**Background**

A builder of case packers needs a two-axis pick robot that hangs over a conveyor. It moves products from one side to the other in one vertical plane. The builder adds two servo motors with brakes, the drives, the controller and the guards. About 40 robots a year are needed. The maker is a small machining firm.

**Goals**

- Carry 15 kg, gripper included, over a working width of 700 mm with a 200 mm vertical stroke across that width.
- Reach 35 full-width pick-and-place cycles a minute.
- Keep the gripper's mounting face level everywhere.
- Survive being jogged into an end stop with full drive torque.
- Need no greasing, and drip nothing onto open cartons.

**Constraints**

- Mounting: a beam 430 mm wide, with free space beside it. Eight M16 bolts at 105 and 195 mm either side of the middle, 180 mm apart along the beam; two 12 mm dowels, 250 mm apart across it.
- The gripper face at the top of its stroke is at most 750 mm below the beam.
- Room inside the guards: 1,100 mm wide in motion and 700 mm deep, without motors.
- Mass at most 65 kg without motors, so that the builder's hoist can lift it into the frame.
- Motors: 3,000 rpm, 110 mm pilot, four screws on a 130 mm circle, 24 mm plain shaft.
- Gripper: 80 mm centring spigot, four M8 screws on 116 x 120 mm, and a 40 mm vacuum hose through the middle.
- Dry indoor packing hall; no washdown.
- Works cost about 10,000 euros without motors.
- The milling table takes 500 x 400 mm. There is no money for moulds or casting patterns.

The designer's answer:

**What 35 cycles ask**

A full cycle has four 200 mm strokes and two 700 mm crossings. At 26 m/s² these take 4 × 2√(0.2/26) + 2 × 2√(0.7/26) = 1.36 s of the 1.71 s available. The rest is for gripping and for the motors' speed limit. The payload then pulls with 15 × (9.81 + 26) = 537 N.

**1. Keep both motors off the moving parts**

A belt gantry would carry its vertical axis along. A 15 kg carriage would add as much moving mass as the payload, and its cables would flex at every cycle. I choose two driven arms with passive forearms that meet at a tool plate. Both motors stand still on the head.

**2. Arm lengths between the guards and a straight elbow**

The shoulders are 250 mm apart, the arms 325 mm and the forearms 600 mm.

- Arms of 400 mm would sweep 2 × (125 + 400 + 33) = 1,116 mm, too wide. At 325 mm it is 966 mm.
- At a lower corner of the window the far arm spans 813 mm. A 500 mm forearm would leave its elbow only 20° from straight; 600 mm leaves 60°.

The plate's pivots work 520 to 720 mm below the shoulders. There the arms use 14° up to 78° down, inside stops at 25° and 85°.

**3. Gearing**

At the window's edge the near forearm hangs almost plumb, so its arm carries the whole load, up to 325 mm out from the shoulder: 537 × 0.325 = 175 N m from the payload alone. With the links I estimate 270 N m at peak and 103 N m rms, still to be tested.

A 10:1 stage would ask 27 N m of the motor and use only 780 of its 3,000 rpm. A bought two-stage planetary gearbox of 38.5:1 asks 270/38.5 = 7 N m before losses and gives 78 rpm. It is rated 250 N m, 400 N m at peak. Its housing has shaft seals, and buying it avoids cutting gears for 80 units a year.

**4. A second bearing behind each arm**

Each arm is a frame with two 60 x 56 mm carbon tubes, 270 mm apart. The gearbox drives the front hub, and a 45 x 35 mm aluminium tube takes torque to the rear hub.

Driven into its upper stop at 400 N m, an arm loads the buffer with 400/0.047 = 8.5 kN. That buffer sits on the rear hub, 325 mm behind the gearbox's bearings, which would see 2.8 kN m if they were alone. A 6205 bearing in the rear plate takes about 7.0 kN instead, against a static rating near 7.8 kN. That is a steady push: the arriving arm's blow must still be added, and the builder must cap the motors at 400/38.5 = 10.4 N m. It floats in its bore, so the gearbox alone locates the arm along its axis.

**5. A head made of plates**

A one-piece head of 430 x 420 mm does not fit the milling table, and a casting needs a pattern. Front, rear and two top plates and two ribs, all 20 mm 6061, are screwed and dowelled. A rib's front end, a top plate and a tongue each have one dowel in a hole and one in a slot, so pitch error cannot jam them. The rear plate has one dowel in each rib, and the ribs' free ends give sideways. The middle stays open, so that a key reaches the screws of the stop pads on the ribs' outer faces.

**6. Level without a third motor**

A wrist motor would add moving mass and a flexing cable. Rods do the work: one parallelogram along each arm keeps a crank upright at the elbow, and a second along the forearm carries that attitude to the plate.

At a lower corner the forearms' lines meet 104 mm beside the plate's middle, so the load tilts it with 537 × 0.104 = 56 N m. I fit two chains, front right and rear left. Each takes about 28 N m; the upper rod's shortest lever there is 118 mm, which gives 237 N. A single chain would take twice that on one side of the plate. The price is one constraint too many, so each lower rod has an adjuster: M12 coarse against M12 x 1.25, 0.5 mm a turn.

**7. Light links from stock tube**

An arm's three carbon tubes weigh about 345 g; the same sizes in aluminium would weigh 600 g. Tubes are bought cut to length and bonded to 7075 ends in jigs, which needs no mould. The forearm's two 18 x 14 mm tubes stand 366 mm apart, tied by a 3 mm laser-cut brace.

**8. Dry pivots**

Elbows and plate pivots run on PTFE-lined bushes, the rods on rod ends, the cranks on 6901 bearings; the parts list doesn't name their lining and seals yet. At each elbow one eye locates the forearm sideways and the other floats.

**Making**

- Milled 6061, anodised: head plates, ribs, stops, tongues, motor adapters, brace clamps, tool plate. The tool plate is pocketed 10 mm deep from above.
- Milled 7075: hubs, elbow blocks, forearm fittings, cranks, brackets. Round spigots are turned.
- Turned: bearing caps, torque flanges, rod inserts, adjusters, rod pins and their caps, crank spacers and axle washers. The torque tubes are sawn from 6061 tube.
- Turned and ground 42CrMo4: stub axles and crank axles. Pivot pins and locking pins: hardened, ground 420 steel.
- Laser-cut: braces and rating plate.
- Bought: gearboxes, bearings, bushes, rod ends, buffers, carbon tube, dowels, screws.

**Assembly and service**

1. Screw the ribs to the front plate; fit gearboxes and adapters.
2. Press each rear bearing onto its loose stub axle, so that no pressing force passes through an arm. Bond each torque tube to its flanges, set the hubs on them and screw the stub axle on behind the rear hub. Then bond on the carbon tubes and elbow blocks, and bolt the arms to the gearboxes.
3. Slide the rear plate over both bearings; add stop plates, top plates, tongues, caps and locking pins.
4. Fit the crank axles and one leg of each forearm, hang the tool plate, then add the other legs. Screw each bracket down only after its forearm pin has lined it up. Add the braces.
5. Fit lower rods, cranks and upper rods. Level the plate with one adjuster, set the other free of strain, and lock both.
6. The builder fits the motors and sets each encoder with the arm's locking pin, which goes through the rear plate into the hub where the arm lies 10° below level.

Motor cables do not move. The hose passes through the plate's 55 mm opening.

**Check against the brief**

- 15 kg: to be tested; the estimate is 270 N m of the gearbox's 400 N m peak.
- 700 x 200 mm window: met, with at least 7° to the stops at its corners.
- 35 cycles a minute: to be tested with the builder's motors.
- Level face: to be tested; the linkage holds it level, but play and flexing will tilt it a little.
- End stop at full torque: missed where the linkage strikes the head or itself before an arm reaches its buffer; on the buffers, to be tested. The buffer's 23 mm face meets a 20 mm thick stop plate, so 8.5 kN acts on about 390 mm², or 22 MPa. If it tears, both must be wider. Buffers end a jog, not a full-speed run; there the drives must stop the arm.
- No greasing or drips: not shown; the list must call for lined rod ends and 2RS bearings, and the gearbox's maker must confirm a lifetime filling and tight seals.
- Dry hall: met; aluminium is anodised, most exposed steel coated or stainless.
- Top of stroke: met, 520 + 30 + 130 = 680 of 750 mm below the beam.
- Room: met, 966 of 1,100 mm wide and 615 of 700 mm deep.
- Mass: met on an estimate of 55 of 65 kg.
- Beam, motor and gripper faces: met; eight M16 and two 12 mm dowels as asked; 110 mm pilot, 130 mm circle, 24 mm bore; 80 mm recess, M8 on 116 x 120 mm.
- Milling table, 500 x 400 mm: met; the largest milled plates are 430 x 188, 420 x 170 and 392 x 216 mm.
- Cost: not costed; parts and hours at 40 a year must be priced against 10,000 euros before release. Stock tube, bought gearboxes and the absence of moulds serve it.

Weak spots, all still open; the first bars release until its test is passed:

- The controller must hold the plate in its window. About 40 mm above it a lower rod meets the front plate; about 50 mm beside it a forearm meets a rod end, which it clears by only 4 mm at the window's lower corners. No stop on a single arm can prevent either. In a jog at full torque the rods would then take the blow, and a buffer there would only pass it on to them. So the installation instructions make a safety-rated position limit in the builder's drives a condition for running. Separate from the controller's own, it cuts their torque and sets the brakes once the plate is 10 mm outside its window, which leaves about 30 mm above and 40 mm beside it to stop in; that it stops the arms in time is still to be tested. It can only end a jog: a crossing reaches √(26 × 0.7) = 4.3 m/s, and stopping from that within 40 mm would take 4.3²/(2 × 0.04) = 230 m/s². A controller fault at full speed can still drive the links into each other or the head. The builder has yet to answer on this limit, and on a safe speed limit near the window's edge.
- The upper rods pass the cranks with 4 mm to spare. Play and bending there must be worked out; if they use it up, the rods move outward.
- Without the motors' brakes the arms sink onto their buffers. This can crush someone who takes off a motor or reaches under the gripper, so each arm has an 8 mm locking pin, kept screwed into the rear plate. With both arms 10° below level, where the plate hangs inside its window, the pins go through the rear plate into the hubs. The full payload and the links then turn each arm with about 46 N m. On a pin 44 mm from the shoulder that is 1.04 kN, which acts 36 mm out from the rear plate and bends the pin with 37 N m, or 740 MPa; the hardened steel yields near 1,300 MPa. A pin holds weight, not a drive: the drives' power is locked off before the pins go in and until they are out, and both are in before a motor comes off. The builder's consent to this routine is still to be sought.

design.py (build123d, millimetres) builds the pieces and their assembly, and ends with product, the parts list, where each made piece names the folder of its shop programs. Its other words: bodies: what moves as one, the first standing still; joins: how the copies of a body hold; joints: a tree, each at 0 in the pose drawn; stops: copies that meet at the end of a range; loops: pins that close a linkage; couples: gears, screws, belts and cables; order: each copy with the way it comes from, and how far; show: about six seconds of the product at work; stands: false if it is held, hung or bolted down; mounted: what a wall, door or bench holds; part_of: the larger machine; carries: the load of its use; yearly: how many are made in a year; spec: the ratings, loads, sizes and flows of such a product; tools: tool points with their payload; tolerances: datums, sizes and fits that matter, by piece. Part 1 of 3:

FILE: design.py
import math
from build123d import *

# Two-axis parallel pick robot, 700 mm working width, 15 kg payload, sold without motors.
# Heights count from the shoulder axes. A size that ends in _W is a distance from the robot's middle plane.

# Linkage
SHOULDER_X, ARM, FOREARM, PIVOT_X = 125, 325, 600, 97.5
RAISE, LOWER = 25, 85  # degrees from level to the buffers
ELBOW_X = SHOULDER_X + ARM
SLOPE = math.degrees(math.acos((ELBOW_X - PIVOT_X) / FOREARM))
DROP = FOREARM * math.sin(math.radians(SLOPE))
CRANK_TOP, CRANK_FOOT = (-170, 47), (-83, -179)  # the lower and the upper rod's pin, from the elbow
FOREARM_W, LOWER_ROD_W = 183, 195

# Screws and fits
PITCH = {5: 0.8, 6: 1, 8: 1.25, 10: 1.5, 12: 1.75, 16: 2}
TAP_DRILL = {5: 4.2, 6: 5, 8: 6.8, 10: 8.5, 12: 10.2, 16: 14}
CLEARANCE = {5: 5.5, 6: 6.6, 8: 9}
COUNTERBORE = {5: (9.5, 6), 6: (11, 6.5), 8: (15, 9)}  # diameter, depth
COUNTERSINK, REAMER_ROOM = 11.4, 0.6  # for M5, ISO 10642; under a blind reamed hole
CAP_HEAD = {5: (8.5, 4), 6: (10, 5), 8: (13, 6)}  # diameter, key
LEAD_IN, SLIDE_FIT, PRESS_FIT, DRIVE_FIT, RETAINED_FIT, GLUE_LINE = 0.5, 0.03, 0.03, 0.02, 0.02, 0.15

# Head
PLATE, WALL_W, HEAD_X, WALL_TOP, WALL_BOTTOM, CHANNEL_X = 20, 190, 215, 110, -78, 45
HEAD_W = WALL_W + PLATE
RIB_X = CHANNEL_X + PLATE / 2
SHOULDERS = [(SHOULDER_X, 0), (-SHOULDER_X, 0)]
EDGE_SCREW_X, EDGE_DOWEL_X, EDGE_JACK_X, RIB_TOP_Y, RIB_END_Z = (RIB_X, 130, 205), 92.5, 167.5, (-140, 0, 140), (47, 17)
CEILING_HOLES = [(x, y) for x in (105, 195) for y in (-90, 90)]  # M16
CEILING_DOWEL = 12
FRONT_CHEEK_Z, REAR_EAR_Z, REAR_BOSS_R = 55, 82, 46
SPARE_BORES = [(-35, 47, 8), (35, 47, 8), (-190, 93, 9)]
SPARE_THREADS = [(-153, 93, 6), (-78, 89, 8)]
LABEL, LABEL_Z = (60, 48, 0.5), -10.5
RIB_BOTTOM, RIB_SILL, RIB_WINDOW, RIB_NOTCH_Y, RIB_R = 5, 54, (20, 120), 160, 18
RIB_SPARE = [(-150, 47), (0, 47), (150, 47)]
STOP_X, STOP_Y, STOP_END, STOP_BOTTOM, STOP_SIDE_Z = 150, 130, 170, 50, 63
PAD_Y, PAD_WIDTH, PAD_Z, PAD_SCREW_Z = 135, 40, (-70, -33), (-60, -42)
TONGUE, TONGUE_TOP, TONGUE_BOSS_R, TONGUE_SCREWS = 40, -44, 13.5, [(-26, -60), (42, -60)]
TONGUE_DOWELS = [(24, -60), (-8, -60)]  # the second lies in a slot
TONGUE_PIN = (SHOULDER_X + CRANK_FOOT[0], CRANK_FOOT[1])
DOWEL, SMALL_DOWEL = (8, 24), (4, 12)  # each is driven into one piece and slides in the other
DOWEL_DEPTH, SMALL_DOWEL_DEPTH, DOWEL_SLOT = 13, 6.5, (8.1, 9)  # the slot's width and length
SLOT_FIT, SLOT_REACH = 0.07, 0.5  # a slot that clocks a piece: its play across the dowel, and its room each way along it
RIB_DOWEL_OUT, RIB_DOWEL_Z, RIB_SLOT_Z = 5, 9, 38  # out from the rib's middle; heights of the dowel that locates and of the one that clocks
ZERO_PIN, ZERO_HOLE, ZERO_TURN = 8, (26, 36), 10  # a locking pin through the rear plate into the hub holds an arm so many degrees below level, and sets its encoder
LOCK_THREAD, LOCK_HEAD, LOCK_REACH = (10, 12), (16, 14), 62  # diameter and length; from the rear plate's outer face to the pin's tip in the hub
LOCK_PARKS = [(-20, 40), (20, 40)]  # where the rear plate keeps the locking pins

# Gearbox and motor adapter; z counts from the front plate's face
GEAR_PILOT, GEAR_RING, GEAR_RING_T, GEAR_CIRCLE, GEAR_SCREWS = 110, 145, 8, 135, 16
GEAR_BODY, GEAR_BODY_END, GEAR_NECK, GEAR_END = 112, 40, 120, 89
FLANGE, FLANGE_Z, FLANGE_PILOT, FLANGE_CIRCLE, FLANGE_SCREWS = 80, -40, 40, 63, 12  # circle and pilots as ISO 9409-1, with more and larger screws
ANNULUS, SLOW_SUN, FAST_SUN = 90, 20, 15  # pitch circles
SLOW_RATIO, FAST_RATIO = 1 + ANNULUS / SLOW_SUN, 1 + ANNULUS / FAST_SUN
MOTOR_SHAFT, INPUT_HUB, CLAMP_RING, CLAMP_END = 24, 31, 54, 119.5
ADAPTER, ADAPTER_T, ADAPTER_CORNER, ADAPTER_BORE = 120, 38, 5, 62
MOTOR_PILOT, MOTOR_PILOT_DEPTH, MOTOR_CIRCLE = 110, 7, 130  # flange of a servo motor to IEC 60072, FF130
ADAPTER_CIRCLE, ADAPTER_TURN = 107, 30
ADAPTER_SUNK, ADAPTER_PILOT, ADAPTER_PILOT_T = 24, 70, 2.5
PORT, PORT_DEPTH, PORT_OFFSET, PORT_Z = 10, 12, 19, 83

# Upper arm
HUB_WIDTH, HUB_R, HUB_END, HUB_NOSE, HUB_CONE, HUB_POCKET = 60, 43, 90, 61, 30, 32
HUB_BORE_END, HUB_SPIGOT = 50, 45
HUB_SPARE = [(64, -20), (64, 20)]
BUFFER_X, BUFFER_D, BUFFER_T, BUFFER_STUD = 47, 26, 8, 10
BUFFER_FACE = HUB_R + BUFFER_T
ARM_SPAN, ARM_TUBE = 270, (60, 56)
SPIGOT_BORE = 48
PIVOT_W = HEAD_W + FLANGE_Z  # the gearbox flanges and the elbows' pivot faces
ARM_Y = ARM_SPAN / 2 + HUB_WIDTH / 2 - PIVOT_W
BLOCK_R, BLOCK_END, BLOCK_FILLET = 33, 35, 8
BLOCK_SPIGOT, BLOCK_CROSS_FLOOR, BLOCK_ARM_FLOOR = 40, -13, -20
BLOCK_BOSS, BLOCK_BOSS_T = 28, 2 * -ARM_Y
BLOCK_TOP_HOLE, BLOCK_FACE_HOLE = (-30, 15), (20, 0)
TORQUE_TUBE, DISC, DISC_T = (45, 35), 78, 8
DISC_SPIGOT, DISC_BORE, DISC_PILOT = 50, 25, HUB_WIDTH - HUB_POCKET + 4
DISC_Z = ARM_SPAN / 2 - HUB_WIDTH / 2 + HUB_POCKET
TORQUE_LENGTH = 2 * (DISC_Z - DISC_T)
REAR_BEARING, REAR_BEARING_W = (25, 52, 15, 33.6), 192  # 6205: bore, outside, width, inner ring
STUB_W = ARM_Y + ARM_SPAN / 2 + HUB_WIDTH / 2
STUB_FLANGE, STUB_SHOULDER, STUB_TIP, STUB_GROOVE, RECESS_DEPTH = 12, 32, 3.5, (23.9, 1.3), 6
CAP, CAP_T, CAP_CIRCLE, CAP_SPIGOT, CAP_ROOM, CAP_FLOOR = 76, 6, 64, 2, 44, 2.5

# Forearm; stations count from the elbow
FOREARM_TUBE, FITTING_T, FITTING_WIDTH, FITTING_SPIGOT = (18, 14), 25, 23.8, 35
STATIONS, TAB, TAB_SCREW, BRACE_W, BRACE_T, BRACE_ARM = (86, 302, 518), 40, 12, 195, 3, 24
BRACE_WASHER = (6.4, 12, 1.6)  # ISO 7089
BRACE_KNEE_W, BRACE_WAIST_R, BRACE_NOTCH_R, BRACE_WINDOW_R = 168, 60, 42, 25
UPPER_FITTING, LOWER_FITTING = STATIONS[0] + TAB / 2, FOREARM - STATIONS[2] + TAB / 2
EYE_R, EYE_WIDTH, EYE_END, WAIST, WAIST_END, EYE_FLARE = 9.5, 10, 26, 22, 55, 7
RELIEF, RELIEF_START = 7, 32  # a hollow on the brace's side passes the rod end in the tall bracket
RELIEF_END = LOWER_FITTING - TAB - (FITTING_T / 2 - RELIEF)
CLAMP_INNER_W, CLAMP_SCREW_W, SLIT = 159, 167, 1
ELBOW_BUSH, PLATE_BUSH = (12, 14, 12, 20), (8, 10, 5.5, 15)  # bore, outside, length, flange
AXLE_BUSH, AXLE_EYE, FLANGE_ROOM = (16, 18, 15), 20, 27  # bore, outside, length; the eye is narrowed for the crank axle's flange
SIGHT_HOLE = 5
ELBOW_PIN, ELBOW_PIN_LENGTH, ELBOW_PIN_SUNK, ELBOW_THREAD, ELBOW_NECK = 12, 40, 14, 16, (7.9, 3)  # ISO 7379
ELBOW_PIN_W = PIVOT_W - ELBOW_PIN_SUNK

# Crank and rods
CRANK_W, CRANK_T, CRANK_R, CRANK_FILLET = 220, 30, 17, 3
CRANK_WINDOWS = [[(6.5, 6.5, 14), (-178, 57.5, 7), (-68, -14, 20)],  # corners and their radii
                 [(-178.5, 47.5, 10.5), (-88.5, -188, 9.5), (-73.5, -21.5, 20)],
                 [(-79.5, -191, 8), (7.5, -2.5, 14), (-65, -22.5, 12)]]
CRANK_BEARING, CRANK_GROOVE = (12, 24, 6, 15.8), (25.2, 1.3)  # 6901 and DIN 472
AXLE_FLANGE, AXLE_FLANGE_T, AXLE_FILLET, AXLE_JOURNAL_END = 24, 4, 2, 27
AXLE_FLATS, FLATS_LENGTH, STEP, SPACER = 13, 9, 13.5, 15
AXLE_WASHER = (6.4, 15.5, 3)
PIN_HEAD, PIN_HEAD_T, PIN_SEAT = 20, 3, 14
PIN_GRIP = CRANK_T - PIN_HEAD_T
ROD_TUBE, ROD_SPIGOT, ROD_COLLAR, CONE, CONE_TIP, CONE_START = (20, 16), 30, 3, 16, 12, 20
BALL, BALL_BORE, BALL_WIDTH, ROD_EYE_WIDTH, ROD_END_LENGTH, ROD_NUT = 15.88, 8, 12, 9, 36, 4  # rod ends M8, ISO 12240-4
PIN_CAP, PIN_CAP_T, PIN_CAP_NOSE, PIN_CAP_SUNK = 18, 8, 11, 5
ROD_GAP = 4  # between the upper rod's tube and the crank's face, which it sweeps
UPPER_ROD_W = CRANK_W + CRANK_T + ROD_GAP + ROD_TUBE[0] / 2
SHORT_COLLAR = UPPER_ROD_W - BALL_WIDTH / 2 - CRANK_W - CRANK_T
LONG_COLLAR = CRANK_W - LOWER_ROD_W - BALL_WIDTH / 2
ROD_TUBE_START = ROD_END_LENGTH + ROD_NUT + ROD_COLLAR
UPPER_ROD_TUBE, LOWER_ROD_TUBE = ARM - 2 * ROD_TUBE_START, 241
LOWER_ROD = math.hypot(FOREARM, LOWER_ROD_W - FOREARM_W)
ADJUSTER, ADJUSTER_FLATS, ADJUSTER_NUT = 12, 10, (18, 6)
ADJUSTER_LENGTH, ADJUSTER_PLAIN, INSERT_THREAD, FINE_PITCH, FINE_CORE = 72, 10, 25, 1.25, 10.8

# Tool plate and its brackets; a bracket's sizes count from its forearm pivot
TOOL_X, TOOL_Y, TOOL_T, TOOL_WAIST_X, TOOL_WAIST_Y, TOOL_FLARE_Y = 108, 196, 15, 72, 98, 155
TOOL_OPENING, TOOL_RING_R, TOOL_RIB, TOOL_POCKET, TOOL_POCKET_R, TOOL_CROSS_Y, TOOL_BAR_Y = 55, 45, 8, 10, 6.5, 54, 160
TOOL_CORNER, TOOL_APEX_Y, TOOL_DOWEL_Y, TOOL_DOWEL = (58, 60), 146, 52, 6
TOOL_THREADS = [(i * TOOL_CORNER[0], j * TOOL_CORNER[1]) for i in (-1, 1) for j in (-1, 1)] + [(0, -TOOL_APEX_Y), (0, TOOL_APEX_Y)]
TOOL_RECESS, TOOL_RECESS_DEPTH = 80, 11  # centres the gripper
BRACKET_T, BRACKET_R, BRACKET_BASE, LOW_FOOT, TALL_FOOT = 26, 10, -15, 25.5, 87.5
ROD_PIVOT = (2 * PIVOT_X + CRANK_TOP[0], CRANK_TOP[1])
BRACKET_WINDOW = (30, 51, -4, 29, 8)  # from and to along x and y, radius
CLEVIS_R, CLEVIS_END, CLEVIS_FLOOR, ROD_CLEVIS_FLOOR = 4.25, 11, -12, 33
BRACKET_SCREW_X, BRACKET_SCREW_W, TALL_DOWEL_X = 16.5, 7, 62
LOW_DOWEL_X, LOW_SLOT = 20, (6, -9.5)  # the low bracket's second dowel lies under its inner cheek
TALL_SCREW_X, TALL_SCREW_DRILL = 77, 24  # its tap drill comes out through the slope
CLEVIS, CLEVIS_LEAD_IN = 12.2, (1, 2.5)  # an eye or ball stays free between the cheeks; the mouth flares by so much a side, over that height
PIVOT_PIN, PIVOT_PIN_LENGTH, PIVOT_THREAD, PIVOT_SCREW_SUNK = 8, 19, 8, 0.1
HEIGHT = DROP - BRACKET_BASE + TOOL_T  # of the shoulder axes over the plate's underside; the robot hangs, and works below that


# Shapes that many pieces use
def belt(*wheels):
    """The face inside a belt that runs anticlockwise round circles (x, y, r); r = 0 is a corner, r < 0 a hollow."""
    runs = []
    for (x0, y0, r0), (x1, y1, r1) in zip(wheels, wheels[1:] + wheels[:1]):
        turn = math.atan2(y1 - y0, x1 - x0) - math.acos((r0 - r1) / math.hypot(x1 - x0, y1 - y0))
        out = Vector(math.cos(turn), math.sin(turn))
        runs.append((Vector(x0, y0) + out * r0, Vector(x1, y1) + out * r1))
    edges = []
    for (start, end), (following, _) in zip(runs, runs[1:] + runs[:1]):
        edges.append(Edge.make_line(start, end))
        if (following - end).length > 1e-6:
            edges.append(Edge.make_tangent_arc(end, end - start, following))
    return Face(Wire(edges))


def rounded(*corners):
    """A polygon from anticlockwise corners (x, y, r), each with its own radius."""
    wheels = []
    for before, (x, y, r), after in zip(corners[-1:] + corners[:-1], corners, corners[1:] + corners[:1]):
        back, on = (Vector(before[:2]) - Vector(x, y)).normalized(), (Vector(after[:2]) - Vector(x, y)).normalized()
        centre = Vector(x, y) + (back + on).normalized() * r / math.sin(math.radians(back.get_angle(on)) / 2)
        wheels.append((centre.X, centre.Y, math.copysign(r, on.cross(back).Z)))
    return belt(*wheels)


def both_sides(*half):
    """The corners or circles of a right half, from the bottom up, and then those of the left half."""
    return (*half, *[(-x, y, r) for x, y, r in reversed(half) if x])


def circle_of(count, diameter, first=0):
    turns = [math.radians(first + 360 * k / count) for k in range(count)]
    return [(diameter / 2 * math.cos(a), diameter / 2 * math.sin(a)) for a in turns]


def turned(*profile):
    """A body of revolution about z, from the corners (diameter, z) of its section."""
    with BuildPart() as body:
        with BuildSketch(Plane.XZ):
            Polygon(*[(d / 2, z) for d, z in profile], align=None)
        revolve(axis=Axis.Z)
    return body.part


def ring(outside, bore, low, high):
    return turned((bore, low), (outside, low), (outside, high), (bore, high))


def drill_point(d):
    return d / 2 / math.tan(math.radians(59))


def plain(d, depth):
    return turned((0, 0), (d, 0), (d, -depth), (0, -depth))


def drilled(d, depth):
    return turned((0, 0), (d, 0), (d, -depth), (0, -depth - drill_point(d)))


def tapped(d, depth, pilot_depth=None):
    """A blind thread; the tap drill goes three pitches further."""
    core, end = TAP_DRILL[d], pilot_depth or depth + 3 * PITCH[d]
    return turned((0, 0), (d, 0), (d, -depth), (core, -depth), (core, -end), (0, -end - drill_point(core)))


def counterbored(d, through, sunk=None):
    wide, deep = COUNTERBORE[d][0], sunk or COUNTERBORE[d][1]
    return turned((0, 0), (wide, 0), (wide, -deep), (CLEARANCE[d], -deep), (CLEARANCE[d], -through), (0, -through))


def seat(d, depth, both_ends=False, lead=LEAD_IN):
    """A bore that fits, with its lead-in."""
    far = [(d, lead - depth), (d + 2 * lead, -depth)] if both_ends else [(d, -depth)]
    return turned((0, 0), (d + 2 * lead, 0), (d, -lead), *far, (0, -depth))


def dowelled(d, depth):
    """A blind reamed hole over its pilot."""
    pilot, end = round(d) - 0.2, depth + REAMER_ROOM
    return turned((0, 0), (d + 2 * LEAD_IN, 0), (d, -LEAD_IN), (d, -depth), (pilot, -depth), (pilot, -end), (0, -end - drill_point(pilot)))


def spigot(tube, length):
    """It is bonded into a tube (outside, bore); stands on z = 0."""
    d = tube[1] - 2 * GLUE_LINE
    return turned((0, 0), (d, 0), (d, length - 1), (d - 2, length), (0, length))


def cut(hole, points, way=(0, 0, 1)):
    """Sinks a hole at points of a face that looks along way."""
    with Locations(*[Plane(point, z_dir=way) for point in points]):
        add(hole, mode=Mode.SUBTRACT)


def dowel_slot(d, mouth, other, way):
    """A slot's outline, on a face that looks along way. It points at the pair's other dowel, and so takes up the error in their pitch."""
    r = (d + SLOT_FIT) / 2
    return Plane(mouth, Vector(other) - Vector(mouth), way) * belt((-SLOT_REACH, 0, r), (SLOT_REACH, 0, r))


def cut_slot(slot, depth):
    """Sinks a blind slot with its lead-in."""
    extrude(slot, -depth, mode=Mode.SUBTRACT)
    chamfer(edges(Select.LAST).group_by(Axis(slot.center(), slot.normal_at()))[-1], LEAD_IN)


def cut_flats(across, z):
    """For a spanner, on a round piece along z."""
    with Locations(*[(0, s * across, z) for s in (-1, 1)]):
        Box(2 * across, across, FLATS_LENGTH, mode=Mode.SUBTRACT)


def on(z, points):
    return [(x, y, z) for x, y in points]


def round_shoulders(points):
    return [(x + u, y + v) for x, y in SHOULDERS for u, v in points]


# Head. The walls and tongues are drawn as seen from outside, with their inner faces on z = 0
TOP_SCREWS = [(x, s * (WALL_W + PLATE / 2)) for x in EDGE_SCREW_X for s in (-1, 1)] + [(RIB_X, y) for y in RIB_TOP_Y]
TOP_DOWELS = [(EDGE_DOWEL_X, s * (WALL_W + PLATE / 2)) for s in (-1, 1)]
TOP_JACKS = [(EDGE_JACK_X, y) for _, y in TOP_DOWELS]  # tapped M8, to jack the plate off its dowels
STOP_HOLES = [(STOP_X, -STOP_Y), (STOP_X, STOP_Y)]
RIB_SCREWS = [(s * RIB_X, z) for s in (1, -1) for z in RIB_END_Z]
WALL_THREADS = [(s * x, WALL_TOP, PLATE / 2) for s in (1, -1) for x in EDGE_SCREW_X]
WALL_DOWELS = [(s * EDGE_DOWEL_X, WALL_TOP, PLATE / 2) for s in (1, -1)]
RIB_DOWELS = [(s * (RIB_X + RIB_DOWEL_OUT), RIB_DOWEL_Z) for s in (1, -1)]
RIB_SLOTS = [(x, RIB_SLOT_Z) for x, _ in RIB_DOWELS]
ZERO_R, ZERO_ANGLE = math.hypot(*ZERO_HOLE), math.atan2(ZERO_HOLE[1], ZERO_HOLE[0]) - math.radians(ZERO_TURN)
ZERO_HOLES = [(s * (SHOULDER_X + ZERO_R * math.cos(ZERO_ANGLE)), ZERO_R * math.sin(ZERO_ANGLE)) for s in (1, -1)]
RING_SCREWS = round_shoulders(circle_of(GEAR_SCREWS, GEAR_CIRCLE))
CAP_SCREWS = circle_of(4, CAP_CIRCLE, 45)
HEAD_THREAD = 17


def top_plate_outline():
    return belt((CHANNEL_X, -HEAD_W, 0), (HEAD_X, -HEAD_W, 0), (HEAD_X, HEAD_W, 0), (CHANNEL_X, HEAD_W, 0))


def top_plate_slots():
    """The ribs set where the walls stand, so a plate has one dowel in each: one in a hole, the other in a slot that locates only across the head."""
    r, reach = DOWEL_SLOT[0] / 2, (DOWEL_SLOT[1] - DOWEL_SLOT[0]) / 2
    return [belt((x, y - reach, r), (x, y + reach, r)) for x, y in TOP_DOWELS[1::2]]


def make_top_plate():
    with BuildPart() as plate:
        extrude(top_plate_outline(), PLATE)
        extrude(top_plate_slots(), PLATE, mode=Mode.SUBTRACT)
        chamfer([edge for wire in plate.faces().sort_by(Axis.Z)[0].inner_wires() for edge in wire.edges()], LEAD_IN)
        cut(counterbored(8, PLATE), on(PLATE, TOP_SCREWS + STOP_HOLES))
        cut(plain(16, PLATE), on(PLATE, CEILING_HOLES))
        cut(plain(8, PLATE), on(PLATE, TOP_JACKS))
        cut(seat(DOWEL[0] + SLIDE_FIT, PLATE, True), on(PLATE, TOP_DOWELS[::2]))
        cut(seat(CEILING_DOWEL, PLATE), [(SHOULDER_X, 0, PLATE)])
    return plate.part


def cut_wall_holes():
    """What both walls have, for the ribs, the top plates and a tongue."""
    cut(counterbored(8, PLATE), on(PLATE, RIB_SCREWS))
    cut(dowelled(SMALL_DOWEL[0] - DRIVE_FIT, SMALL_DOWEL_DEPTH), on(0, RIB_DOWELS), (0, 0, -1))
    cut(plain(8, PLATE), on(PLATE, TONGUE_SCREWS))
    cut(dowelled(DOWEL[0] - DRIVE_FIT, DOWEL_DEPTH), on(PLATE, TONGUE_DOWELS))
    cut(tapped(8, HEAD_THREAD), WALL_THREADS, (0, 1, 0))
    cut(dowelled(DOWEL[0] - DRIVE_FIT, DOWEL_DEPTH), WALL_DOWELS, (0, 1, 0))


def front_plate_outline():
    return belt(*both_sides((SHOULDER_X, 0, -WALL_BOTTOM), (HEAD_X, FRONT_CHEEK_Z, 0), (HEAD_X, WALL_TOP, 0)))


def front_plate_slots():
    """They clock the ribs. The rear plate takes one dowel a rib, so that nothing twists a rib; its free end gives 0.1 sideways under 12 N."""
    return [dowel_slot(SMALL_DOWEL[0], mouth, other, (0, 0, -1)) for mouth, other in zip(on(0, RIB_SLOTS), on(0, RIB_DOWELS))]


def make_front_plate():
    with BuildPart() as plate:
        extrude(front_plate_outline(), PLATE)
        cut(seat(GEAR_PILOT, PLATE), on(PLATE, SHOULDERS))
        cut(plain(5, PLATE), on(PLATE, RING_SCREWS))
        for x, y, d in SPARE_BORES + SPARE_THREADS:
            cut(plain(d, PLATE), [(x, y, PLATE)])
        cut_wall_holes()
        for slot in front_plate_slots():
            cut_slot(slot, SMALL_DOWEL_DEPTH)
    return plate.part


def rear_plate_outline():
    side = SHOULDER_X + REAR_BOSS_R
    return belt(*both_sides((CHANNEL_X, WALL_BOTTOM + RIB_R, RIB_R),  # it carries the second tongue
                            (SHOULDER_X, 0, REAR_BOSS_R), (side + RIB_R, REAR_EAR_Z - RIB_R, -RIB_R),
                            (HEAD_X - RIB_R, REAR_EAR_Z + RIB_R, RIB_R), (HEAD_X, WALL_TOP, 0)))


def make_rear_plate():
    with BuildPart() as plate:
        extrude(rear_plate_outline(), PLATE)
        cut(seat(REAR_BEARING[1], PLATE, True), on(PLATE, SHOULDERS))  # the bearings float here
        cut(plain(5, PLATE), on(PLATE, round_shoulders(CAP_SCREWS)))
        cut(seat(ZERO_PIN, PLATE), on(PLATE, ZERO_HOLES))
        cut(plain(LOCK_THREAD[0], PLATE), on(PLATE, LOCK_PARKS))
        cut_wall_holes()
    return plate.part


def make_locking_pin():
    """Its head bears on z = 0 while the rear plate keeps it; in use its thread stays outside the plate."""
    d, (screw, grip), (head, height) = ZERO_PIN - SLIDE_FIT, LOCK_THREAD, LOCK_HEAD
    tip = -grip - LOCK_REACH
    with BuildPart() as pin:
        add(turned((0, tip), (d - 2 * LEAD_IN, tip), (d, tip + LEAD_IN), (d, -grip), (screw - 1.8, -grip), (screw, 0.9 - grip), (screw, -2), (d, -2), (d, 0),
                   (head, 0), (head, height - 1), (head - 2, height), (0, height)))
        cut_flats(AXLE_FLATS, height / 2)
    return pin.part


PAD_SCREWS = [(s * PAD_Y, z) for s in (-1, 1) for z in PAD_SCREW_Z]
STOP_SIDE_HOLES = [(-STOP_Y, STOP_SIDE_Z), (STOP_Y, STOP_SIDE_Z)]


def rib_outline():
    inner, outer = PAD_Y - PAD_WIDTH / 2, PAD_Y + PAD_WIDTH / 2
    lug = [(inner, RIB_BOTTOM, RIB_R), (inner, PAD_Z[0], 5), (outer, PAD_Z[0], 5), (outer, RIB_BOTTOM, RIB_R)]  # for a stop pad
    notch = [(WALL_W, RIB_SILL, 0), (RIB_NOTCH_Y, RIB_SILL, RIB_R), (RIB_NOTCH_Y, WALL_TOP, 0)]
    window = [(RIB_WINDOW[1], WALL_TOP, 0), (RIB_WINDOW[1], RIB_SILL, RIB_R), (RIB_WINDOW[0], RIB_SILL, RIB_R), (RIB_WINDOW[0], WALL_TOP, 0)]
    return rounded(*both_sides(*lug, (WALL_W, RIB_BOTTOM, 0), *notch, *window))


def rib_dowels(x):
    """The hole that slides onto a wall's dowel, and the one into which the clocking dowel is driven at the end that faces the front."""
    return [(x, y, PLATE / 2 - RIB_DOWEL_OUT) for y in (RIB_DOWEL_Z, RIB_SLOT_Z)]


def make_rib():
    """Its face to the channel is z = PLATE."""
    with BuildPart() as rib:
        extrude(rib_outline(), PLATE)
        cut(counterbored(6, PLATE), on(PLATE, PAD_SCREWS + STOP_SIDE_HOLES))
        cut(plain(6, PLATE), on(PLATE, RIB_SPARE))
        cut(tapped(8, HEAD_THREAD), [(x, WALL_TOP, PLATE / 2) for x in RIB_TOP_Y], (0, 1, 0))
        for s in (-1, 1):
            cut(tapped(8, HEAD_THREAD), [(s * WALL_W, y, PLATE / 2) for y in RIB_END_Z], (s, 0, 0))
            for mouth, fit in zip(rib_dowels(s * WALL_W), (SLIDE_FIT, -DRIVE_FIT)):
                cut(dowelled(SMALL_DOWEL[0] + fit, SMALL_DOWEL_DEPTH), [mouth], (s, 0, 0))
    return rib.part


def stop_plate_outline():
    turn, root = math.radians(RAISE), CHANNEL_X + PLATE
    knee = SHOULDER_X + (STOP_BOTTOM * math.cos(turn) - BUFFER_FACE) / math.sin(turn)
    nose = STOP_BOTTOM + (STOP_END - knee) * math.tan(turn)
    return rounded((root, STOP_BOTTOM, 0), (knee, STOP_BOTTOM, 10), (STOP_END, nose, 3), (STOP_END, WALL_TOP, 0), (root, WALL_TOP, 0))


def make_stop_plate():
    """The raised arm's buffer meets its slanted edge."""
    with BuildPart() as plate:
        extrude(stop_plate_outline(), PLATE)
        cut(tapped(8, HEAD_THREAD), [(STOP_X, WALL_TOP, PLATE / 2)], (0, 1, 0))
        cut(tapped(6, 14), [(CHANNEL_X + PLATE, STOP_SIDE_Z, PLATE / 2)], (-1, 0, 0))
    return plate.part


def pad_thickness(z):
    turn = math.radians(LOWER)
    return SHOULDER_X - (BUFFER_FACE + z * math.cos(turn)) / math.sin(turn) - CHANNEL_X - PLATE


def stop_pad_outline():
    return belt((0, PAD_Z[0], 0), (pad_thickness(PAD_Z[0]), PAD_Z[0], 0), (pad_thickness(PAD_Z[1]), PAD_Z[1], 0), (0, PAD_Z[1], 0))


def make_stop_pad():
    with BuildPart() as pad:  # the lowered arm's buffer meets its slanted face
        extrude(stop_pad_outline(), PAD_WIDTH / 2, both=True)
        cut(plain(6, PLATE), [(0, y, 0) for y in PAD_SCREW_Z], (-1, 0, 0))
    return pad.part


def tongue_outline():
    (left, y), corner, edge = TONGUE_SCREWS[0], 7, 13
    right = TONGUE_PIN[0] + TONGUE_BOSS_R
    return belt((*TONGUE_PIN, TONGUE_BOSS_R), (right - corner, TONGUE_TOP - corner, corner), (left - edge + corner, TONGUE_TOP - corner, corner), (left, y, edge))


def tongue_slot():
    return dowel_slot(DOWEL[0], *on(0, TONGUE_DOWELS[::-1]), (0, 0, -1))


def make_tongue():
    with BuildPart() as tongue:
        extrude(tongue_outline(), TONGUE)
        cut(counterbored(8, TONGUE), on(TONGUE, TONGUE_SCREWS))
        cut(dowelled(DOWEL[0] + SLIDE_FIT, DOWEL_DEPTH), on(0, TONGUE_DOWELS[:1]), (0, 0, -1))
        cut_slot(tongue_slot(), DOWEL_DEPTH)
        cut(plain(PIN_HEAD + 1, TONGUE - PIN_GRIP), on(0, [TONGUE_PIN]), (0, 0, -1))  # for the pin's head
        cut(seat(PIN_SEAT, PIN_GRIP), on(TONGUE - PIN_GRIP, [TONGUE_PIN]), (0, 0, -1))
    return tongue.part


def make_rating_plate():
    with BuildPart() as plate:
        with BuildSketch():
            RectangleRounded(*LABEL[:2], 1)
        extrude(amount=LABEL[2])
    return plate.part


def make_bearing_cap():
    pilot = REAR_BEARING[1] - 0.1
    with BuildPart() as cap:
        add(turned((0, CAP_T), (CAP - 2, CAP_T), (CAP, CAP_T - 1), (CAP, 0), (pilot, 0), (pilot, LEAD_IN - CAP_SPIGOT), (pilot - 2 * LEAD_IN, -CAP_SPIGOT),
                   (CAP_ROOM, -CAP_SPIGOT), (CAP_ROOM, CAP_FLOOR), (0, CAP_FLOOR)))
        cut(plain(CLEARANCE[5], CAP_T), on(CAP_T, CAP_SCREWS))
    return cap.part


ADAPTER_SCREWS = circle_of(4, ADAPTER_CIRCLE, ADAPTER_TURN)
MOTOR_SCREWS = circle_of(4, MOTOR_CIRCLE, 45)


def adapter_outline():
    far, near = ADAPTER / 2, ADAPTER / 2 - ADAPTER_CORNER
    return belt(*both_sides((near, -far, 0), (far, -near, 0), (far, near, 0), (near, far, 0)))


def make_motor_adapter():
    with BuildPart() as adapter:
        extrude(adapter_outline(), ADAPTER_T)
        pilot = ADAPTER_PILOT - SLIDE_FIT
        add(turned((0, 0), (pilot, 0), (pilot, LEAD_IN - ADAPTER_PILOT_T), (pilot - 2 * LEAD_IN, -ADAPTER_PILOT_T), (0, -ADAPTER_PILOT_T)))
        cut(seat(MOTOR_PILOT, MOTOR_PILOT_DEPTH), [(0, 0, ADAPTER_T)])
        cut(plain(ADAPTER_BORE, ADAPTER_T + ADAPTER_PILOT_T), [(0, 0, ADAPTER_T)])
        cut(counterbored(6, ADAPTER_T, ADAPTER_SUNK), on(ADAPTER_T, ADAPTER_SCREWS))
        cut(tapped(8, 20), on(ADAPTER_T, MOTOR_SCREWS))
    return adapter.part


# The bought gearbox has two planetary stages. The wheels are drawn at their pitch circles, the planets as one with their carriers, each bearing as one ring
GEAR_NOSE = FLANGE_Z + RECESS_DEPTH
OUTPUT_BEARING, INPUT_BEARING = (FLANGE, 100, 10), (35, 62, 14)  # 61816 and 6007
OUTPUT_BEARING_Z, INPUT_BEARING_Z, INPUT_SEAL, CLAMP_Z = (-27, -13), 56, (52, 6), 77
SLOW_STAGE, FAST_STAGE, FAST_CASE, MESH = (-1, 20), (33, 47), (104, 54), 0.4
HUB_SCREWS = circle_of(FLANGE_SCREWS, FLANGE_CIRCLE)
PORTS = [((PORT_OFFSET, GEAR_NECK / 2, PORT_Z), (0, 1, 0)), ((GEAR_NECK / 2, -PORT_OFFSET, PORT_Z), (1, 0, 0))]


def add_planets(count, sun, low, high):
    """Planets on their pins, and the carrier's far cheek."""
    with Locations(*circle_of(count, (ANNULUS + sun) / 2)):
        add(ring((ANNULUS - sun) / 2 - MESH, 0, low, high))
        add(ring(14, 0, low - 1, high + 1))
    add(ring(ANNULUS - 14, sun + 3, high + 1, high + 5))


def make_gearbox_housing():
    pilot, bore, (case, case_end), ledge = GEAR_PILOT - SLIDE_FIT, OUTPUT_BEARING[1], FAST_CASE, OUTPUT_BEARING_Z[1] + OUTPUT_BEARING[2]
    with BuildPart() as housing:
        add(turned((bore, GEAR_NOSE), (pilot - 2, GEAR_NOSE), (pilot, GEAR_NOSE + 1), (pilot, 0), (GEAR_RING, 0), (GEAR_RING, GEAR_RING_T - LEAD_IN),
                   (GEAR_RING - 2 * LEAD_IN, GEAR_RING_T), (GEAR_BODY + 2, GEAR_RING_T), (GEAR_BODY, GEAR_RING_T + 1), (GEAR_BODY, GEAR_BODY_END),
                   (case, GEAR_BODY_END), (case, case_end), (ANNULUS, case_end), (ANNULUS, ledge), (bore, ledge)))
        cut(plain(CLEARANCE[5], GEAR_RING_T), on(GEAR_RING_T, circle_of(GEAR_SCREWS, GEAR_CIRCLE)))
    return housing.part


def make_gearbox_cover():
    (case, case_end), bore, ledge, floor = FAST_CASE, INPUT_BEARING[1], INPUT_BEARING_Z + INPUT_BEARING[2], GEAR_END - ADAPTER_PILOT_T - 0.5
    with BuildPart() as cover:
        add(turned((case, GEAR_BODY_END), (GEAR_NECK - 2, GEAR_BODY_END), (GEAR_NECK, GEAR_BODY_END + 1), (GEAR_NECK, GEAR_END), (ADAPTER_PILOT, GEAR_END),
                   (ADAPTER_PILOT, floor), (ADAPTER_BORE, floor), (ADAPTER_BORE, ledge + INPUT_SEAL[1]), (INPUT_SEAL[0], ledge + INPUT_SEAL[1]), (INPUT_SEAL[0], ledge),
                   (bore, ledge), (bore, case_end), (case, case_end)))
        cut(tapped(6, 14), on(GEAR_END, ADAPTER_SCREWS))
        for place, way in PORTS:  # a key reaches the clamping screw through them
            cut(plain(PORT, PORT_DEPTH), [place], way)
            cut(plain(PORT - 2, GEAR_NECK / 2 - 10), [place], way)
    return cover.part


def make_gearbox_output():
    with BuildPart() as carrier:
        add(ring(FLANGE, 0, FLANGE_Z, SLOW_STAGE[0] - 1))
        add(ring(FLANGE + 6, 0, OUTPUT_BEARING_Z[0] + OUTPUT_BEARING[2], OUTPUT_BEARING_Z[1]))
        add_planets(4, SLOW_SUN, *SLOW_STAGE)
        cut(seat(FLANGE_PILOT, RECESS_DEPTH), [(0, 0, FLANGE_Z)], (0, 0, -1))
        cut(plain(FLANGE_PILOT - 6, 30), [(0, 0, FLANGE_Z)], (0, 0, -1))
        cut(tapped(8, 12), on(FLANGE_Z, HUB_SCREWS), (0, 0, -1))
    return carrier.part


def make_gearbox_carrier():
    with BuildPart() as carrier:  # the first stage's, with the second stage's sun
        add(ring(SLOW_SUN - 0.1, 0, SLOW_STAGE[0] - 0.9, FAST_STAGE[0] - 1))
        add(ring(ANNULUS - 14, 0, SLOW_STAGE[1] + 5.1, FAST_STAGE[0] - 1))
        add_planets(3, FAST_SUN, *FAST_STAGE)
    return carrier.part


def make_gearbox_input():
    journal, sun, low = INPUT_BEARING[0], FAST_SUN - 0.1, FAST_STAGE[0] - 0.9
    with BuildPart() as shaft:
        add(turned((0, low), (sun, low), (sun, INPUT_BEARING_Z - 3), (journal + 6, INPUT_BEARING_Z - 3), (journal + 6, INPUT_BEARING_Z), (journal, INPUT_BEARING_Z),
                   (journal, CLAMP_Z), (INPUT_HUB, CLAMP_Z), (INPUT_HUB, CLAMP_END + 1), (0, CLAMP_END + 1)))
        cut(seat(MOTOR_SHAFT, 48), [(0, 0, CLAMP_END + 1)])
        with Locations((-INPUT_HUB / 2, 0, CLAMP_END)):
            Box(INPUT_HUB / 2, 1.5, 2 * (CLAMP_END - CLAMP_Z - 2), mode=Mode.SUBTRACT)
    return shaft.part


def make_gearbox_clamp():
    with BuildPart() as clamp:
        add(turned((INPUT_HUB, CLAMP_Z), (CLAMP_RING, CLAMP_Z), (CLAMP_RING, CLAMP_END - 1), (CLAMP_RING - 2, CLAMP_END),
                   (INPUT_HUB + 2, CLAMP_END), (INPUT_HUB, CLAMP_END - 1)))
        with Locations((-CLAMP_RING / 2, 0, CLAMP_END)):
            Box(CLAMP_RING / 2, 1.5, 2 * (CLAMP_END - CLAMP_Z), mode=Mode.SUBTRACT)
        with Locations(Plane((-PORT_OFFSET, -10, PORT_Z), z_dir=(0, -1, 0))):
            add(ring(COUNTERBORE[5][0], 0, 0, CLAMP_RING), mode=Mode.SUBTRACT)
            add(make_cap_screw(5, 20))  # the clamping screw
    return clamp.part


def make_lip_seal(shaft, outside, width):
    """Its open side, toward the oil, is z = width; the lip is drawn free."""
    wall = 0.3 * (outside - shaft)
    return turned((shaft + 3, 0), (outside, 0), (outside, width), (outside - wall, width), (outside - wall, 0.3 * width), (shaft + 5, 0.3 * width),
                  (shaft + 3, 0.95 * width), (shaft + 1, 0.95 * width), (shaft - 2, 0.7 * width), (shaft + 2, 0.3 * width))


def make_ring(bore, outside, width):
    """A tube, sleeve, washer or bearing ring that stands on z = 0."""
    with BuildPart() as part:
        with BuildSketch():
            Circle(outside / 2)
            Circle(bore / 2, mode=Mode.SUBTRACT)
        extrude(amount=width)
    return part.part


# Upper arm. Its pieces are drawn with x along the arm and z outward
HUB_ZERO_HOLES = [(ZERO_HOLE[0], s * ZERO_HOLE[1]) for s in (-1, 1)]  # two, as the left hub is the right one turned over


def hub_outline(end=HUB_END):
    return belt((end, -HUB_R, 0), (end, HUB_R, 0), (0, 0, HUB_R))


def make_shoulder_hub():
    flare = 2 * (HUB_END + HUB_R) * math.tan(math.radians(HUB_CONE))
    with BuildPart() as hub:
        extrude(hub_outline(), HUB_WIDTH / 2, both=True)
        with Locations(Plane.YZ):
            add(turned((0, -HUB_R), (HUB_NOSE + flare, -HUB_R), (HUB_NOSE, HUB_END), (0, HUB_END)), mode=Mode.INTERSECT)
        with Locations(Plane.YZ.offset(HUB_END)):
            add(spigot(ARM_TUBE, HUB_SPIGOT))
        cut(plain(SPIGOT_BORE, HUB_END + HUB_SPIGOT - HUB_BORE_END), [(HUB_END + HUB_SPIGOT, 0, 0)], (1, 0, 0))
        cut(seat(FLANGE, HUB_POCKET), [(0, 0, -HUB_WIDTH / 2)], (0, 0, -1))
        cut(seat(FLANGE_PILOT, HUB_WIDTH - HUB_POCKET), [(0, 0, HUB_POCKET - HUB_WIDTH / 2)], (0, 0, -1))
        cut(plain(CLEARANCE[8], HUB_WIDTH - HUB_POCKET), on(HUB_WIDTH / 2, HUB_SCREWS))
        cut(dowelled(ZERO_PIN, DOWEL_DEPTH), on(HUB_WIDTH / 2, HUB_ZERO_HOLES))
        cut(tapped(5, 10, 22), on(-HUB_WIDTH / 2, HUB_SPARE), (0, 0, -1))  # they also vent the bonded tube
        for s in (-1, 1):
            cut(tapped(6, BUFFER_STUD + 2), [(BUFFER_X, s * HUB_R, 0)], (0, s, 0))
    return hub.part


def make_torque_flange():
    """It bears on z = 0; its pilot centres the hub on the gearbox or stub axle, and its spigot is bonded into the torque tube."""
    pilot = FLANGE_PILOT - SLIDE_FIT
    with BuildPart() as flange:
        add(turned((0, DISC_PILOT), (pilot - 2, DISC_PILOT), (pilot, DISC_PILOT - 1), (pilot, 0), (DISC, 0), (DISC, -DISC_T), (0, -DISC_T)))
        with Locations(Plane((0, 0, -DISC_T), z_dir=(0, 0, -1))):
            add(spigot(TORQUE_TUBE, DISC_SPIGOT))
        cut(plain(DISC_BORE, DISC_PILOT + DISC_T + DISC_SPIGOT), [(0, 0, DISC_PILOT)])
        cut(plain(CLEARANCE[8], DISC_T), on(0, HUB_SCREWS))
    return flange.part


def make_torque_tube():
    return make_ring(TORQUE_TUBE[1], TORQUE_TUBE[0], TORQUE_LENGTH)


STUB_SEAT, STUB_JOURNAL = REAR_BEARING_W - STUB_W, REAR_BEARING[0] + 0.01
STUB_END = STUB_SEAT + REAR_BEARING[2] + STUB_TIP


def make_stub_axle():
    d, clip = STUB_JOURNAL, STUB_SEAT + REAR_BEARING[2]
    with BuildPart() as axle:
        add(turned((0, 0), (DISC, 0), (DISC, STUB_FLANGE), (STUB_SHOULDER + 6, STUB_FLANGE), (STUB_SHOULDER, STUB_FLANGE + 3), (STUB_SHOULDER, STUB_SEAT),
                   (d, STUB_SEAT), (d, clip), (STUB_GROOVE[0], clip), (STUB_GROOVE[0], clip + STUB_GROOVE[1]), (d, clip + STUB_GROOVE[1]),
                   (d, STUB_END - LEAD_IN), (d - 2 * LEAD_IN, STUB_END), (0, STUB_END)))
        cut(seat(FLANGE_PILOT, RECESS_DEPTH), [(0, 0, 0)], (0, 0, -1))
        cut(plain(8, STUB_FLANGE), on(STUB_FLANGE, HUB_SCREWS))
    return axle.part


def block_outline(end=BLOCK_END):
    return belt((-end, BLOCK_R, 0), (-end, -BLOCK_R, 0), (0, 0, BLOCK_R))


def make_elbow_block(boss=0):
    face = HUB_WIDTH / 2
    with BuildPart() as block:
        extrude(block_outline(), face, both=True)
        fillet(block.edges().group_by(Axis.Z)[-1].sort_by(Axis.X)[1:], BLOCK_FILLET)
        with Locations(Plane((-BLOCK_END, 0, 0), z_dir=(-1, 0, 0)), Plane((0, 0, -face), z_dir=(0, 0, -1))):
            add(spigot(ARM_TUBE, BLOCK_SPIGOT))
        if boss:
            add(ring(BLOCK_BOSS, 0, face, face + boss))  # it brings the rear forearm tube out as far as the front one
        cut(plain(SPIGOT_BORE, face + BLOCK_SPIGOT + BLOCK_CROSS_FLOOR), [(0, 0, -face - BLOCK_SPIGOT)], (0, 0, -1))
        cut(plain(SPIGOT_BORE, BLOCK_END + BLOCK_SPIGOT + BLOCK_ARM_FLOOR), [(-BLOCK_END - BLOCK_SPIGOT, 0, 0)], (-1, 0, 0))
        cut(seat(ELBOW_PIN, ELBOW_PIN_SUNK), [(0, 0, face + boss)])
        cut(tapped(10, ELBOW_PIN_SUNK + ELBOW_THREAD + 2.5), [(0, 0, face + boss)])
        cut(tapped(5, 10), on(face, [BLOCK_FACE_HOLE]))
        for s in (-1, 1):
            cut(tapped(5, 7), [(BLOCK_TOP_HOLE[0], s * BLOCK_R, BLOCK_TOP_HOLE[1])], (0, s, 0))
    return block.part


def make_front_elbow_block():
    return make_elbow_block()


def make_rear_elbow_block():
    return make_elbow_block(BLOCK_BOSS_T)


# Forearm. The fittings are drawn with the pivot on z, x toward the tube and y toward the brace
UPPER_TAB_HOLES = [(STATIONS[0] + s * TAB_SCREW, FITTING_T / 2, 0) for s in (-1, 1)]
LOWER_TAB_HOLES = [(FOREARM - STATIONS[2] + s * TAB_SCREW, FITTING_T / 2, 0) for s in (-1, 1)]
BRACE_HOLES = [(station + k * TAB_SCREW, s * FOREARM_W) for station in STATIONS[::2] for k in (-1, 1) for s in (-1, 1)]
CLAMP_HOLES = [(STATIONS[1] + k * TAB_SCREW, s * CLAMP_SCREW_W) for k in (-1, 1) for s in (-1, 1)]
TAB_THREAD, VENT, BUSH_LEAD_IN = 15, (5, 41), 1


def upper_fitting_outline(end=UPPER_FITTING):
    return belt((end, -FITTING_T / 2, 0), (end, FITTING_T / 2, 0), (0, 0, FITTING_T / 2))


def make_elbow_fitting(bore, eye=FITTING_WIDTH):
    """The elbow block lies on its side z > 0."""
    with BuildPart() as fitting:
        extrude(upper_fitting_outline(), FITTING_WIDTH / 2, both=True)
        with Locations(Plane.YZ.offset(UPPER_FITTING)):
            add(spigot(FOREARM_TUBE, FITTING_SPIGOT))
        if eye < FITTING_WIDTH:
            cut(plain(FLANGE_ROOM, FITTING_WIDTH - eye), [(0, 0, FITTING_WIDTH / 2)])
            cut(plain(SIGHT_HOLE, FITTING_T / 2), [(-FITTING_T / 2, 0, 0)], (-1, 0, 0))  # it shows that the sunk bush is in its place
        cut(seat(bore, eye, True, BUSH_LEAD_IN), [(0, 0, eye - FITTING_WIDTH / 2)])
        cut(tapped(6, TAB_THREAD), UPPER_TAB_HOLES, (0, 1, 0))
        cut(drilled(*VENT), [(UPPER_FITTING + FITTING_SPIGOT, 0, 0)], (1, 0, 0))  # it vents the tube while it is bonded
    return fitting.part


def make_upper_fitting():
    """On the elbow screw; its flanged bushes locate the forearm along the elbow's axis."""
    return make_elbow_fitting(ELBOW_BUSH[1])


def make_axle_fitting():
    """On the crank axle, along which it is free."""
    return make_elbow_fitting(AXLE_BUSH[1], AXLE_EYE)


def lower_fitting_plan(start=-EYE_R, end=LOWER_FITTING):
    """As seen from the brace: the thin eye, the waist and the body."""
    half = [(start, EYE_WIDTH / 2, 0), (EYE_END - EYE_FLARE, EYE_WIDTH / 2, 7), (EYE_END, WAIST / 2, 0),
            (WAIST_END - 4, WAIST / 2, 7), (WAIST_END, FITTING_WIDTH / 2, 0), (end, FITTING_WIDTH / 2, 0)]
    return rounded(*[(x, -y, r) for x, y, r in half], *reversed(half))


def lower_fitting_outline():
    rise = (FITTING_T - WAIST) / 2
    back = [(EYE_END - rise, EYE_R), (EYE_END, WAIST / 2), (WAIST_END - rise, WAIST / 2), (WAIST_END, FITTING_T / 2), (LOWER_FITTING, FITTING_T / 2)]
    hollow = [(RELIEF_START - EYE_R + RELIEF, EYE_R), (RELIEF_START, RELIEF), (RELIEF_END, RELIEF), (LOWER_FITTING - TAB, FITTING_T / 2), (LOWER_FITTING, FITTING_T / 2)]
    return belt((0, 0, EYE_R), *[(x, -y, 0) for x, y in back], *[(x, y, 0) for x, y in reversed(hollow)])


def make_lower_fitting():
    with BuildPart() as fitting:
        extrude(lower_fitting_outline(), FITTING_WIDTH / 2, both=True)
        extrude(Plane.XZ * lower_fitting_plan(-2 * EYE_R), FITTING_T, both=True, mode=Mode.INTERSECT)
        with Locations(Plane.YZ.offset(LOWER_FITTING)):
            add(spigot(FOREARM_TUBE, FITTING_SPIGOT))
        cut(seat(PLATE_BUSH[1], EYE_WIDTH, True, BUSH_LEAD_IN), [(0, 0, EYE_WIDTH / 2)])
        cut(tapped(6, TAB_THREAD), LOWER_TAB_HOLES, (0, 1, 0))
    return fitting.part


CLAMP_IN, CLAMP_OUT, CLAMP_SCREW_X = FOREARM_W - CLAMP_INNER_W, BRACE_W - FOREARM_W, FOREARM_W - CLAMP_SCREW_W


def clamp_outline():
    half = FITTING_T / 2
    return rounded((-CLAMP_OUT, -half, 1), (CLAMP_IN, -half, 1), (CLAMP_IN, half, 1), (-CLAMP_OUT, half, 1))


def make_brace_clamp():
    """The tube runs along z; the brace's two screws draw the slit shut."""
    with BuildPart() as clamp:
        extrude(clamp_outline(), TAB / 2, both=True)
        cut(seat(FOREARM_TUBE[0], TAB, True), [(0, 0, TAB / 2)])
        screws = [(CLAMP_SCREW_X, FITTING_T / 2, s * TAB_SCREW) for s in (-1, 1)]
        cut(plain(6, FITTING_T), screws, (0, 1, 0))
        cut(plain(CLEARANCE[6], FITTING_T / 2), screws, (0, 1, 0))
        Box(CLAMP_IN, SLIT, TAB, align=(Align.MIN, Align.CENTER, Align.CENTER), mode=Mode.SUBTRACT)
    return clamp.part

def brace_outlines():
    """The double X, with x along the forearm, and the window between its two crossings."""
    first, middle, last = STATIONS
    rise = (middle - first) / 2
    slope = rise / BRACE_KNEE_W
    half = BRACE_ARM / 2 * math.hypot(1, slope)  # half an arm, measured along x
    outer, inner = (rise - half + TAB / 2) / slope, (rise + half - TAB / 2) / slope
    side = [(first - TAB / 2, outer, 3), (first - TAB / 2, BRACE_W, 1), (first + TAB / 2, BRACE_W, 1), (first + TAB / 2, inner, BRACE_WAIST_R),
            (first + rise, half / slope, BRACE_NOTCH_R), (middle - TAB / 2, inner, BRACE_WAIST_R), (middle - TAB / 2, BRACE_W, 1)]
    side += [(2 * middle - x, y, r) for x, y, r in reversed(side)]
    outline = rounded((first + rise - half, 0, BRACE_WAIST_R), *[(x, -y, r) for x, y, r in side], (last - rise + half, 0, BRACE_WAIST_R), *reversed(side))
    reach = rise - half
    window = rounded((middle - reach, 0, BRACE_WAIST_R), (middle, -reach / slope, BRACE_WINDOW_R), (middle + reach, 0, BRACE_WAIST_R), (middle, reach / slope, BRACE_WINDOW_R))
    return outline, window


def make_brace():
    outline, window = brace_outlines()
    with BuildPart() as brace:
        extrude(outline, BRACE_T)
        extrude(window, BRACE_T, mode=Mode.SUBTRACT)
        cut(plain(CLEARANCE[6], BRACE_T), on(BRACE_T, BRACE_HOLES + CLAMP_HOLES))
    return brace.part


# Levelling linkage
def crank_outline():
    return belt((0, 0, CRANK_R), (*CRANK_TOP, CRANK_R), (*CRANK_FOOT, CRANK_R))


CRANK_GROOVE_Z = (CRANK_BEARING[2], CRANK_T - CRANK_BEARING[2] - CRANK_GROOVE[1])


def make_crank():
    with BuildPart() as crank:
        extrude(crank_outline(), CRANK_T)
        for corners in CRANK_WINDOWS:
            extrude(rounded(*corners), CRANK_T, mode=Mode.SUBTRACT)
        fillet(crank.edges().filter_by(Plane.XY), CRANK_FILLET)
        cut(seat(CRANK_BEARING[1] + RETAINED_FIT, CRANK_T, True), [(0, 0, CRANK_T)])
        for z in CRANK_GROOVE_Z:  # the circlips leave the outer rings 0.2 of end play, so that the axle's screw can't load the balls
            add(ring(CRANK_GROOVE[0], 0, z, z + CRANK_GROOVE[1]), mode=Mode.SUBTRACT)
        for point, z, way in ((CRANK_TOP, CRANK_T, 1), (CRANK_FOOT, 0, -1)):
            cut(plain(PIN_HEAD + 0.5, PIN_HEAD_T), on(z, [point]), (0, 0, way))
            cut(seat(PIN_SEAT, PIN_GRIP), on(z - way * PIN_HEAD_T, [point]), (0, 0, way))
    return crank.part


AXLE_PILOT, AXLE_JOURNAL, AXLE_SEAT = ELBOW_PIN - SLIDE_FIT, AXLE_BUSH[0] - SLIDE_FIT, CRANK_BEARING[0] - 0.01
AXLE_NECK, AXLE_TIP, AXLE_STEP = ELBOW_NECK[1] - ELBOW_PIN_SUNK, -ELBOW_PIN_SUNK - ELBOW_THREAD, CRANK_W - PIVOT_W
AXLE_END, AXLE_FLATS_Z = AXLE_STEP + CRANK_T - 1, (AXLE_JOURNAL_END + AXLE_STEP) / 2
END_THREAD, PIN_THREAD = 12.5, 10.5


def make_crank_axle():
    """It takes the place of one elbow screw, and carries the crank beyond the forearm.
    Its flange bears on the elbow block at z = 0 and takes the crank's moment: 34 N m at most, of the 68 that would lift it."""
    pilot, journal, bearing, neck = AXLE_PILOT, AXLE_JOURNAL, AXLE_SEAT, ELBOW_NECK[0]
    with BuildPart() as axle:
        add(turned((0, AXLE_TIP), (8, AXLE_TIP), (10, AXLE_TIP + 1), (10, -ELBOW_PIN_SUNK), (neck, -ELBOW_PIN_SUNK), (neck, AXLE_NECK),
                   (pilot - 2 * LEAD_IN, AXLE_NECK), (pilot, AXLE_NECK + LEAD_IN), (pilot, 0), (AXLE_FLANGE, 0), (AXLE_FLANGE, AXLE_FLANGE_T),
                   (journal, AXLE_FLANGE_T), (journal, AXLE_JOURNAL_END), (SPACER, AXLE_JOURNAL_END + 2), (SPACER, AXLE_STEP),
                   (bearing, AXLE_STEP), (bearing, AXLE_END - LEAD_IN), (bearing - 2 * LEAD_IN, AXLE_END), (0, AXLE_END)))
        root = axle.edges().filter_by(GeomType.CIRCLE).filter_by_position(Axis.Z, AXLE_FLANGE_T, AXLE_FLANGE_T).sort_by(SortBy.RADIUS)[0]
        fillet(root, AXLE_FILLET)
        cut(tapped(6, END_THREAD), [(0, 0, AXLE_END)])
        cut_flats(AXLE_FLATS, AXLE_FLATS_Z)
    return axle.part


def make_crank_spacer():
    return make_ring(CRANK_BEARING[0] + 0.2, SPACER, CRANK_T - 2 * CRANK_BEARING[2])


def make_axle_washer():
    return make_ring(*AXLE_WASHER)


def rod_pin_profile(collar):
    """Pressed in up to its head, which bears on z = 0; a screw clamps the rod end's ball on its collar."""
    grip, ball, shoulder = PIN_SEAT + PRESS_FIT, BALL_BORE - SLIDE_FIT, PIN_GRIP + collar
    end = shoulder + BALL_WIDTH - 0.5
    return [(0, -PIN_HEAD_T), (PIN_HEAD - 0.6, -PIN_HEAD_T), (PIN_HEAD, 0.3 - PIN_HEAD_T), (PIN_HEAD, 0), (grip, 0), (grip, PIN_GRIP - 1), (STEP, PIN_GRIP),
            (STEP, shoulder), (ball, shoulder), (ball, end - LEAD_IN), (ball - 2 * LEAD_IN, end), (0, end)]


def make_rod_pin(collar):
    profile = rod_pin_profile(collar)
    with BuildPart() as pin:
        add(turned(*profile))
        cut(tapped(5, PIN_THREAD), [(0, 0, profile[-1][1])])
    return pin.part


def make_short_rod_pin():
    return make_rod_pin(SHORT_COLLAR)


def make_long_rod_pin():
    return make_rod_pin(LONG_COLLAR)


def make_pin_cap():
    """Its nose bears on a rod end's ball; the screw's head lies flush."""
    with BuildPart() as cap:
        add(turned((0, 0), (PIN_CAP_NOSE, 0), (PIN_CAP, 1), (PIN_CAP, PIN_CAP_T - 0.5), (PIN_CAP - 1, PIN_CAP_T), (0, PIN_CAP_T)))
        cut(counterbored(5, PIN_CAP_T, PIN_CAP_SUNK), [(0, 0, PIN_CAP_T)])
    return cap.part


def make_insert(size, core, collar=ROD_COLLAR, tip=ROD_TUBE[0] - 2):
    """The tube ends on z = 0 and the spigot runs up inside it."""
    with BuildPart() as insert:
        add(spigot(ROD_TUBE, ROD_SPIGOT))
        add(turned((0, 0), (ROD_TUBE[0], 0), (ROD_TUBE[0], -2), (tip, -collar), (0, -collar)))
        cut(plain(core, collar + ROD_SPIGOT), [(0, 0, ROD_SPIGOT)])  # drilled through, to vent the tube
        cut(plain(size, INSERT_THREAD), [(0, 0, -collar)], (0, 0, -1))
    return insert.part


def make_rod_insert():
    return make_insert(8, TAP_DRILL[8])


def make_coarse_insert():
    return make_insert(ADJUSTER, TAP_DRILL[ADJUSTER])


def make_fine_insert():
    return make_insert(ADJUSTER, FINE_CORE)


def make_cone_insert():
    return make_insert(8, TAP_DRILL[8], CONE, CONE_TIP)


def make_adjuster():
    """M12 above and M12 x 1.25 below: a turn changes the rod's length by half a millimetre, and the nuts leave room for two turns each way."""
    with BuildPart() as adjuster:
        Cylinder(ADJUSTER / 2, ADJUSTER_LENGTH)
        chamfer(adjuster.edges().filter_by(GeomType.CIRCLE), 1.2)
        cut_flats(ADJUSTER_FLATS, 0)
    return adjuster.part
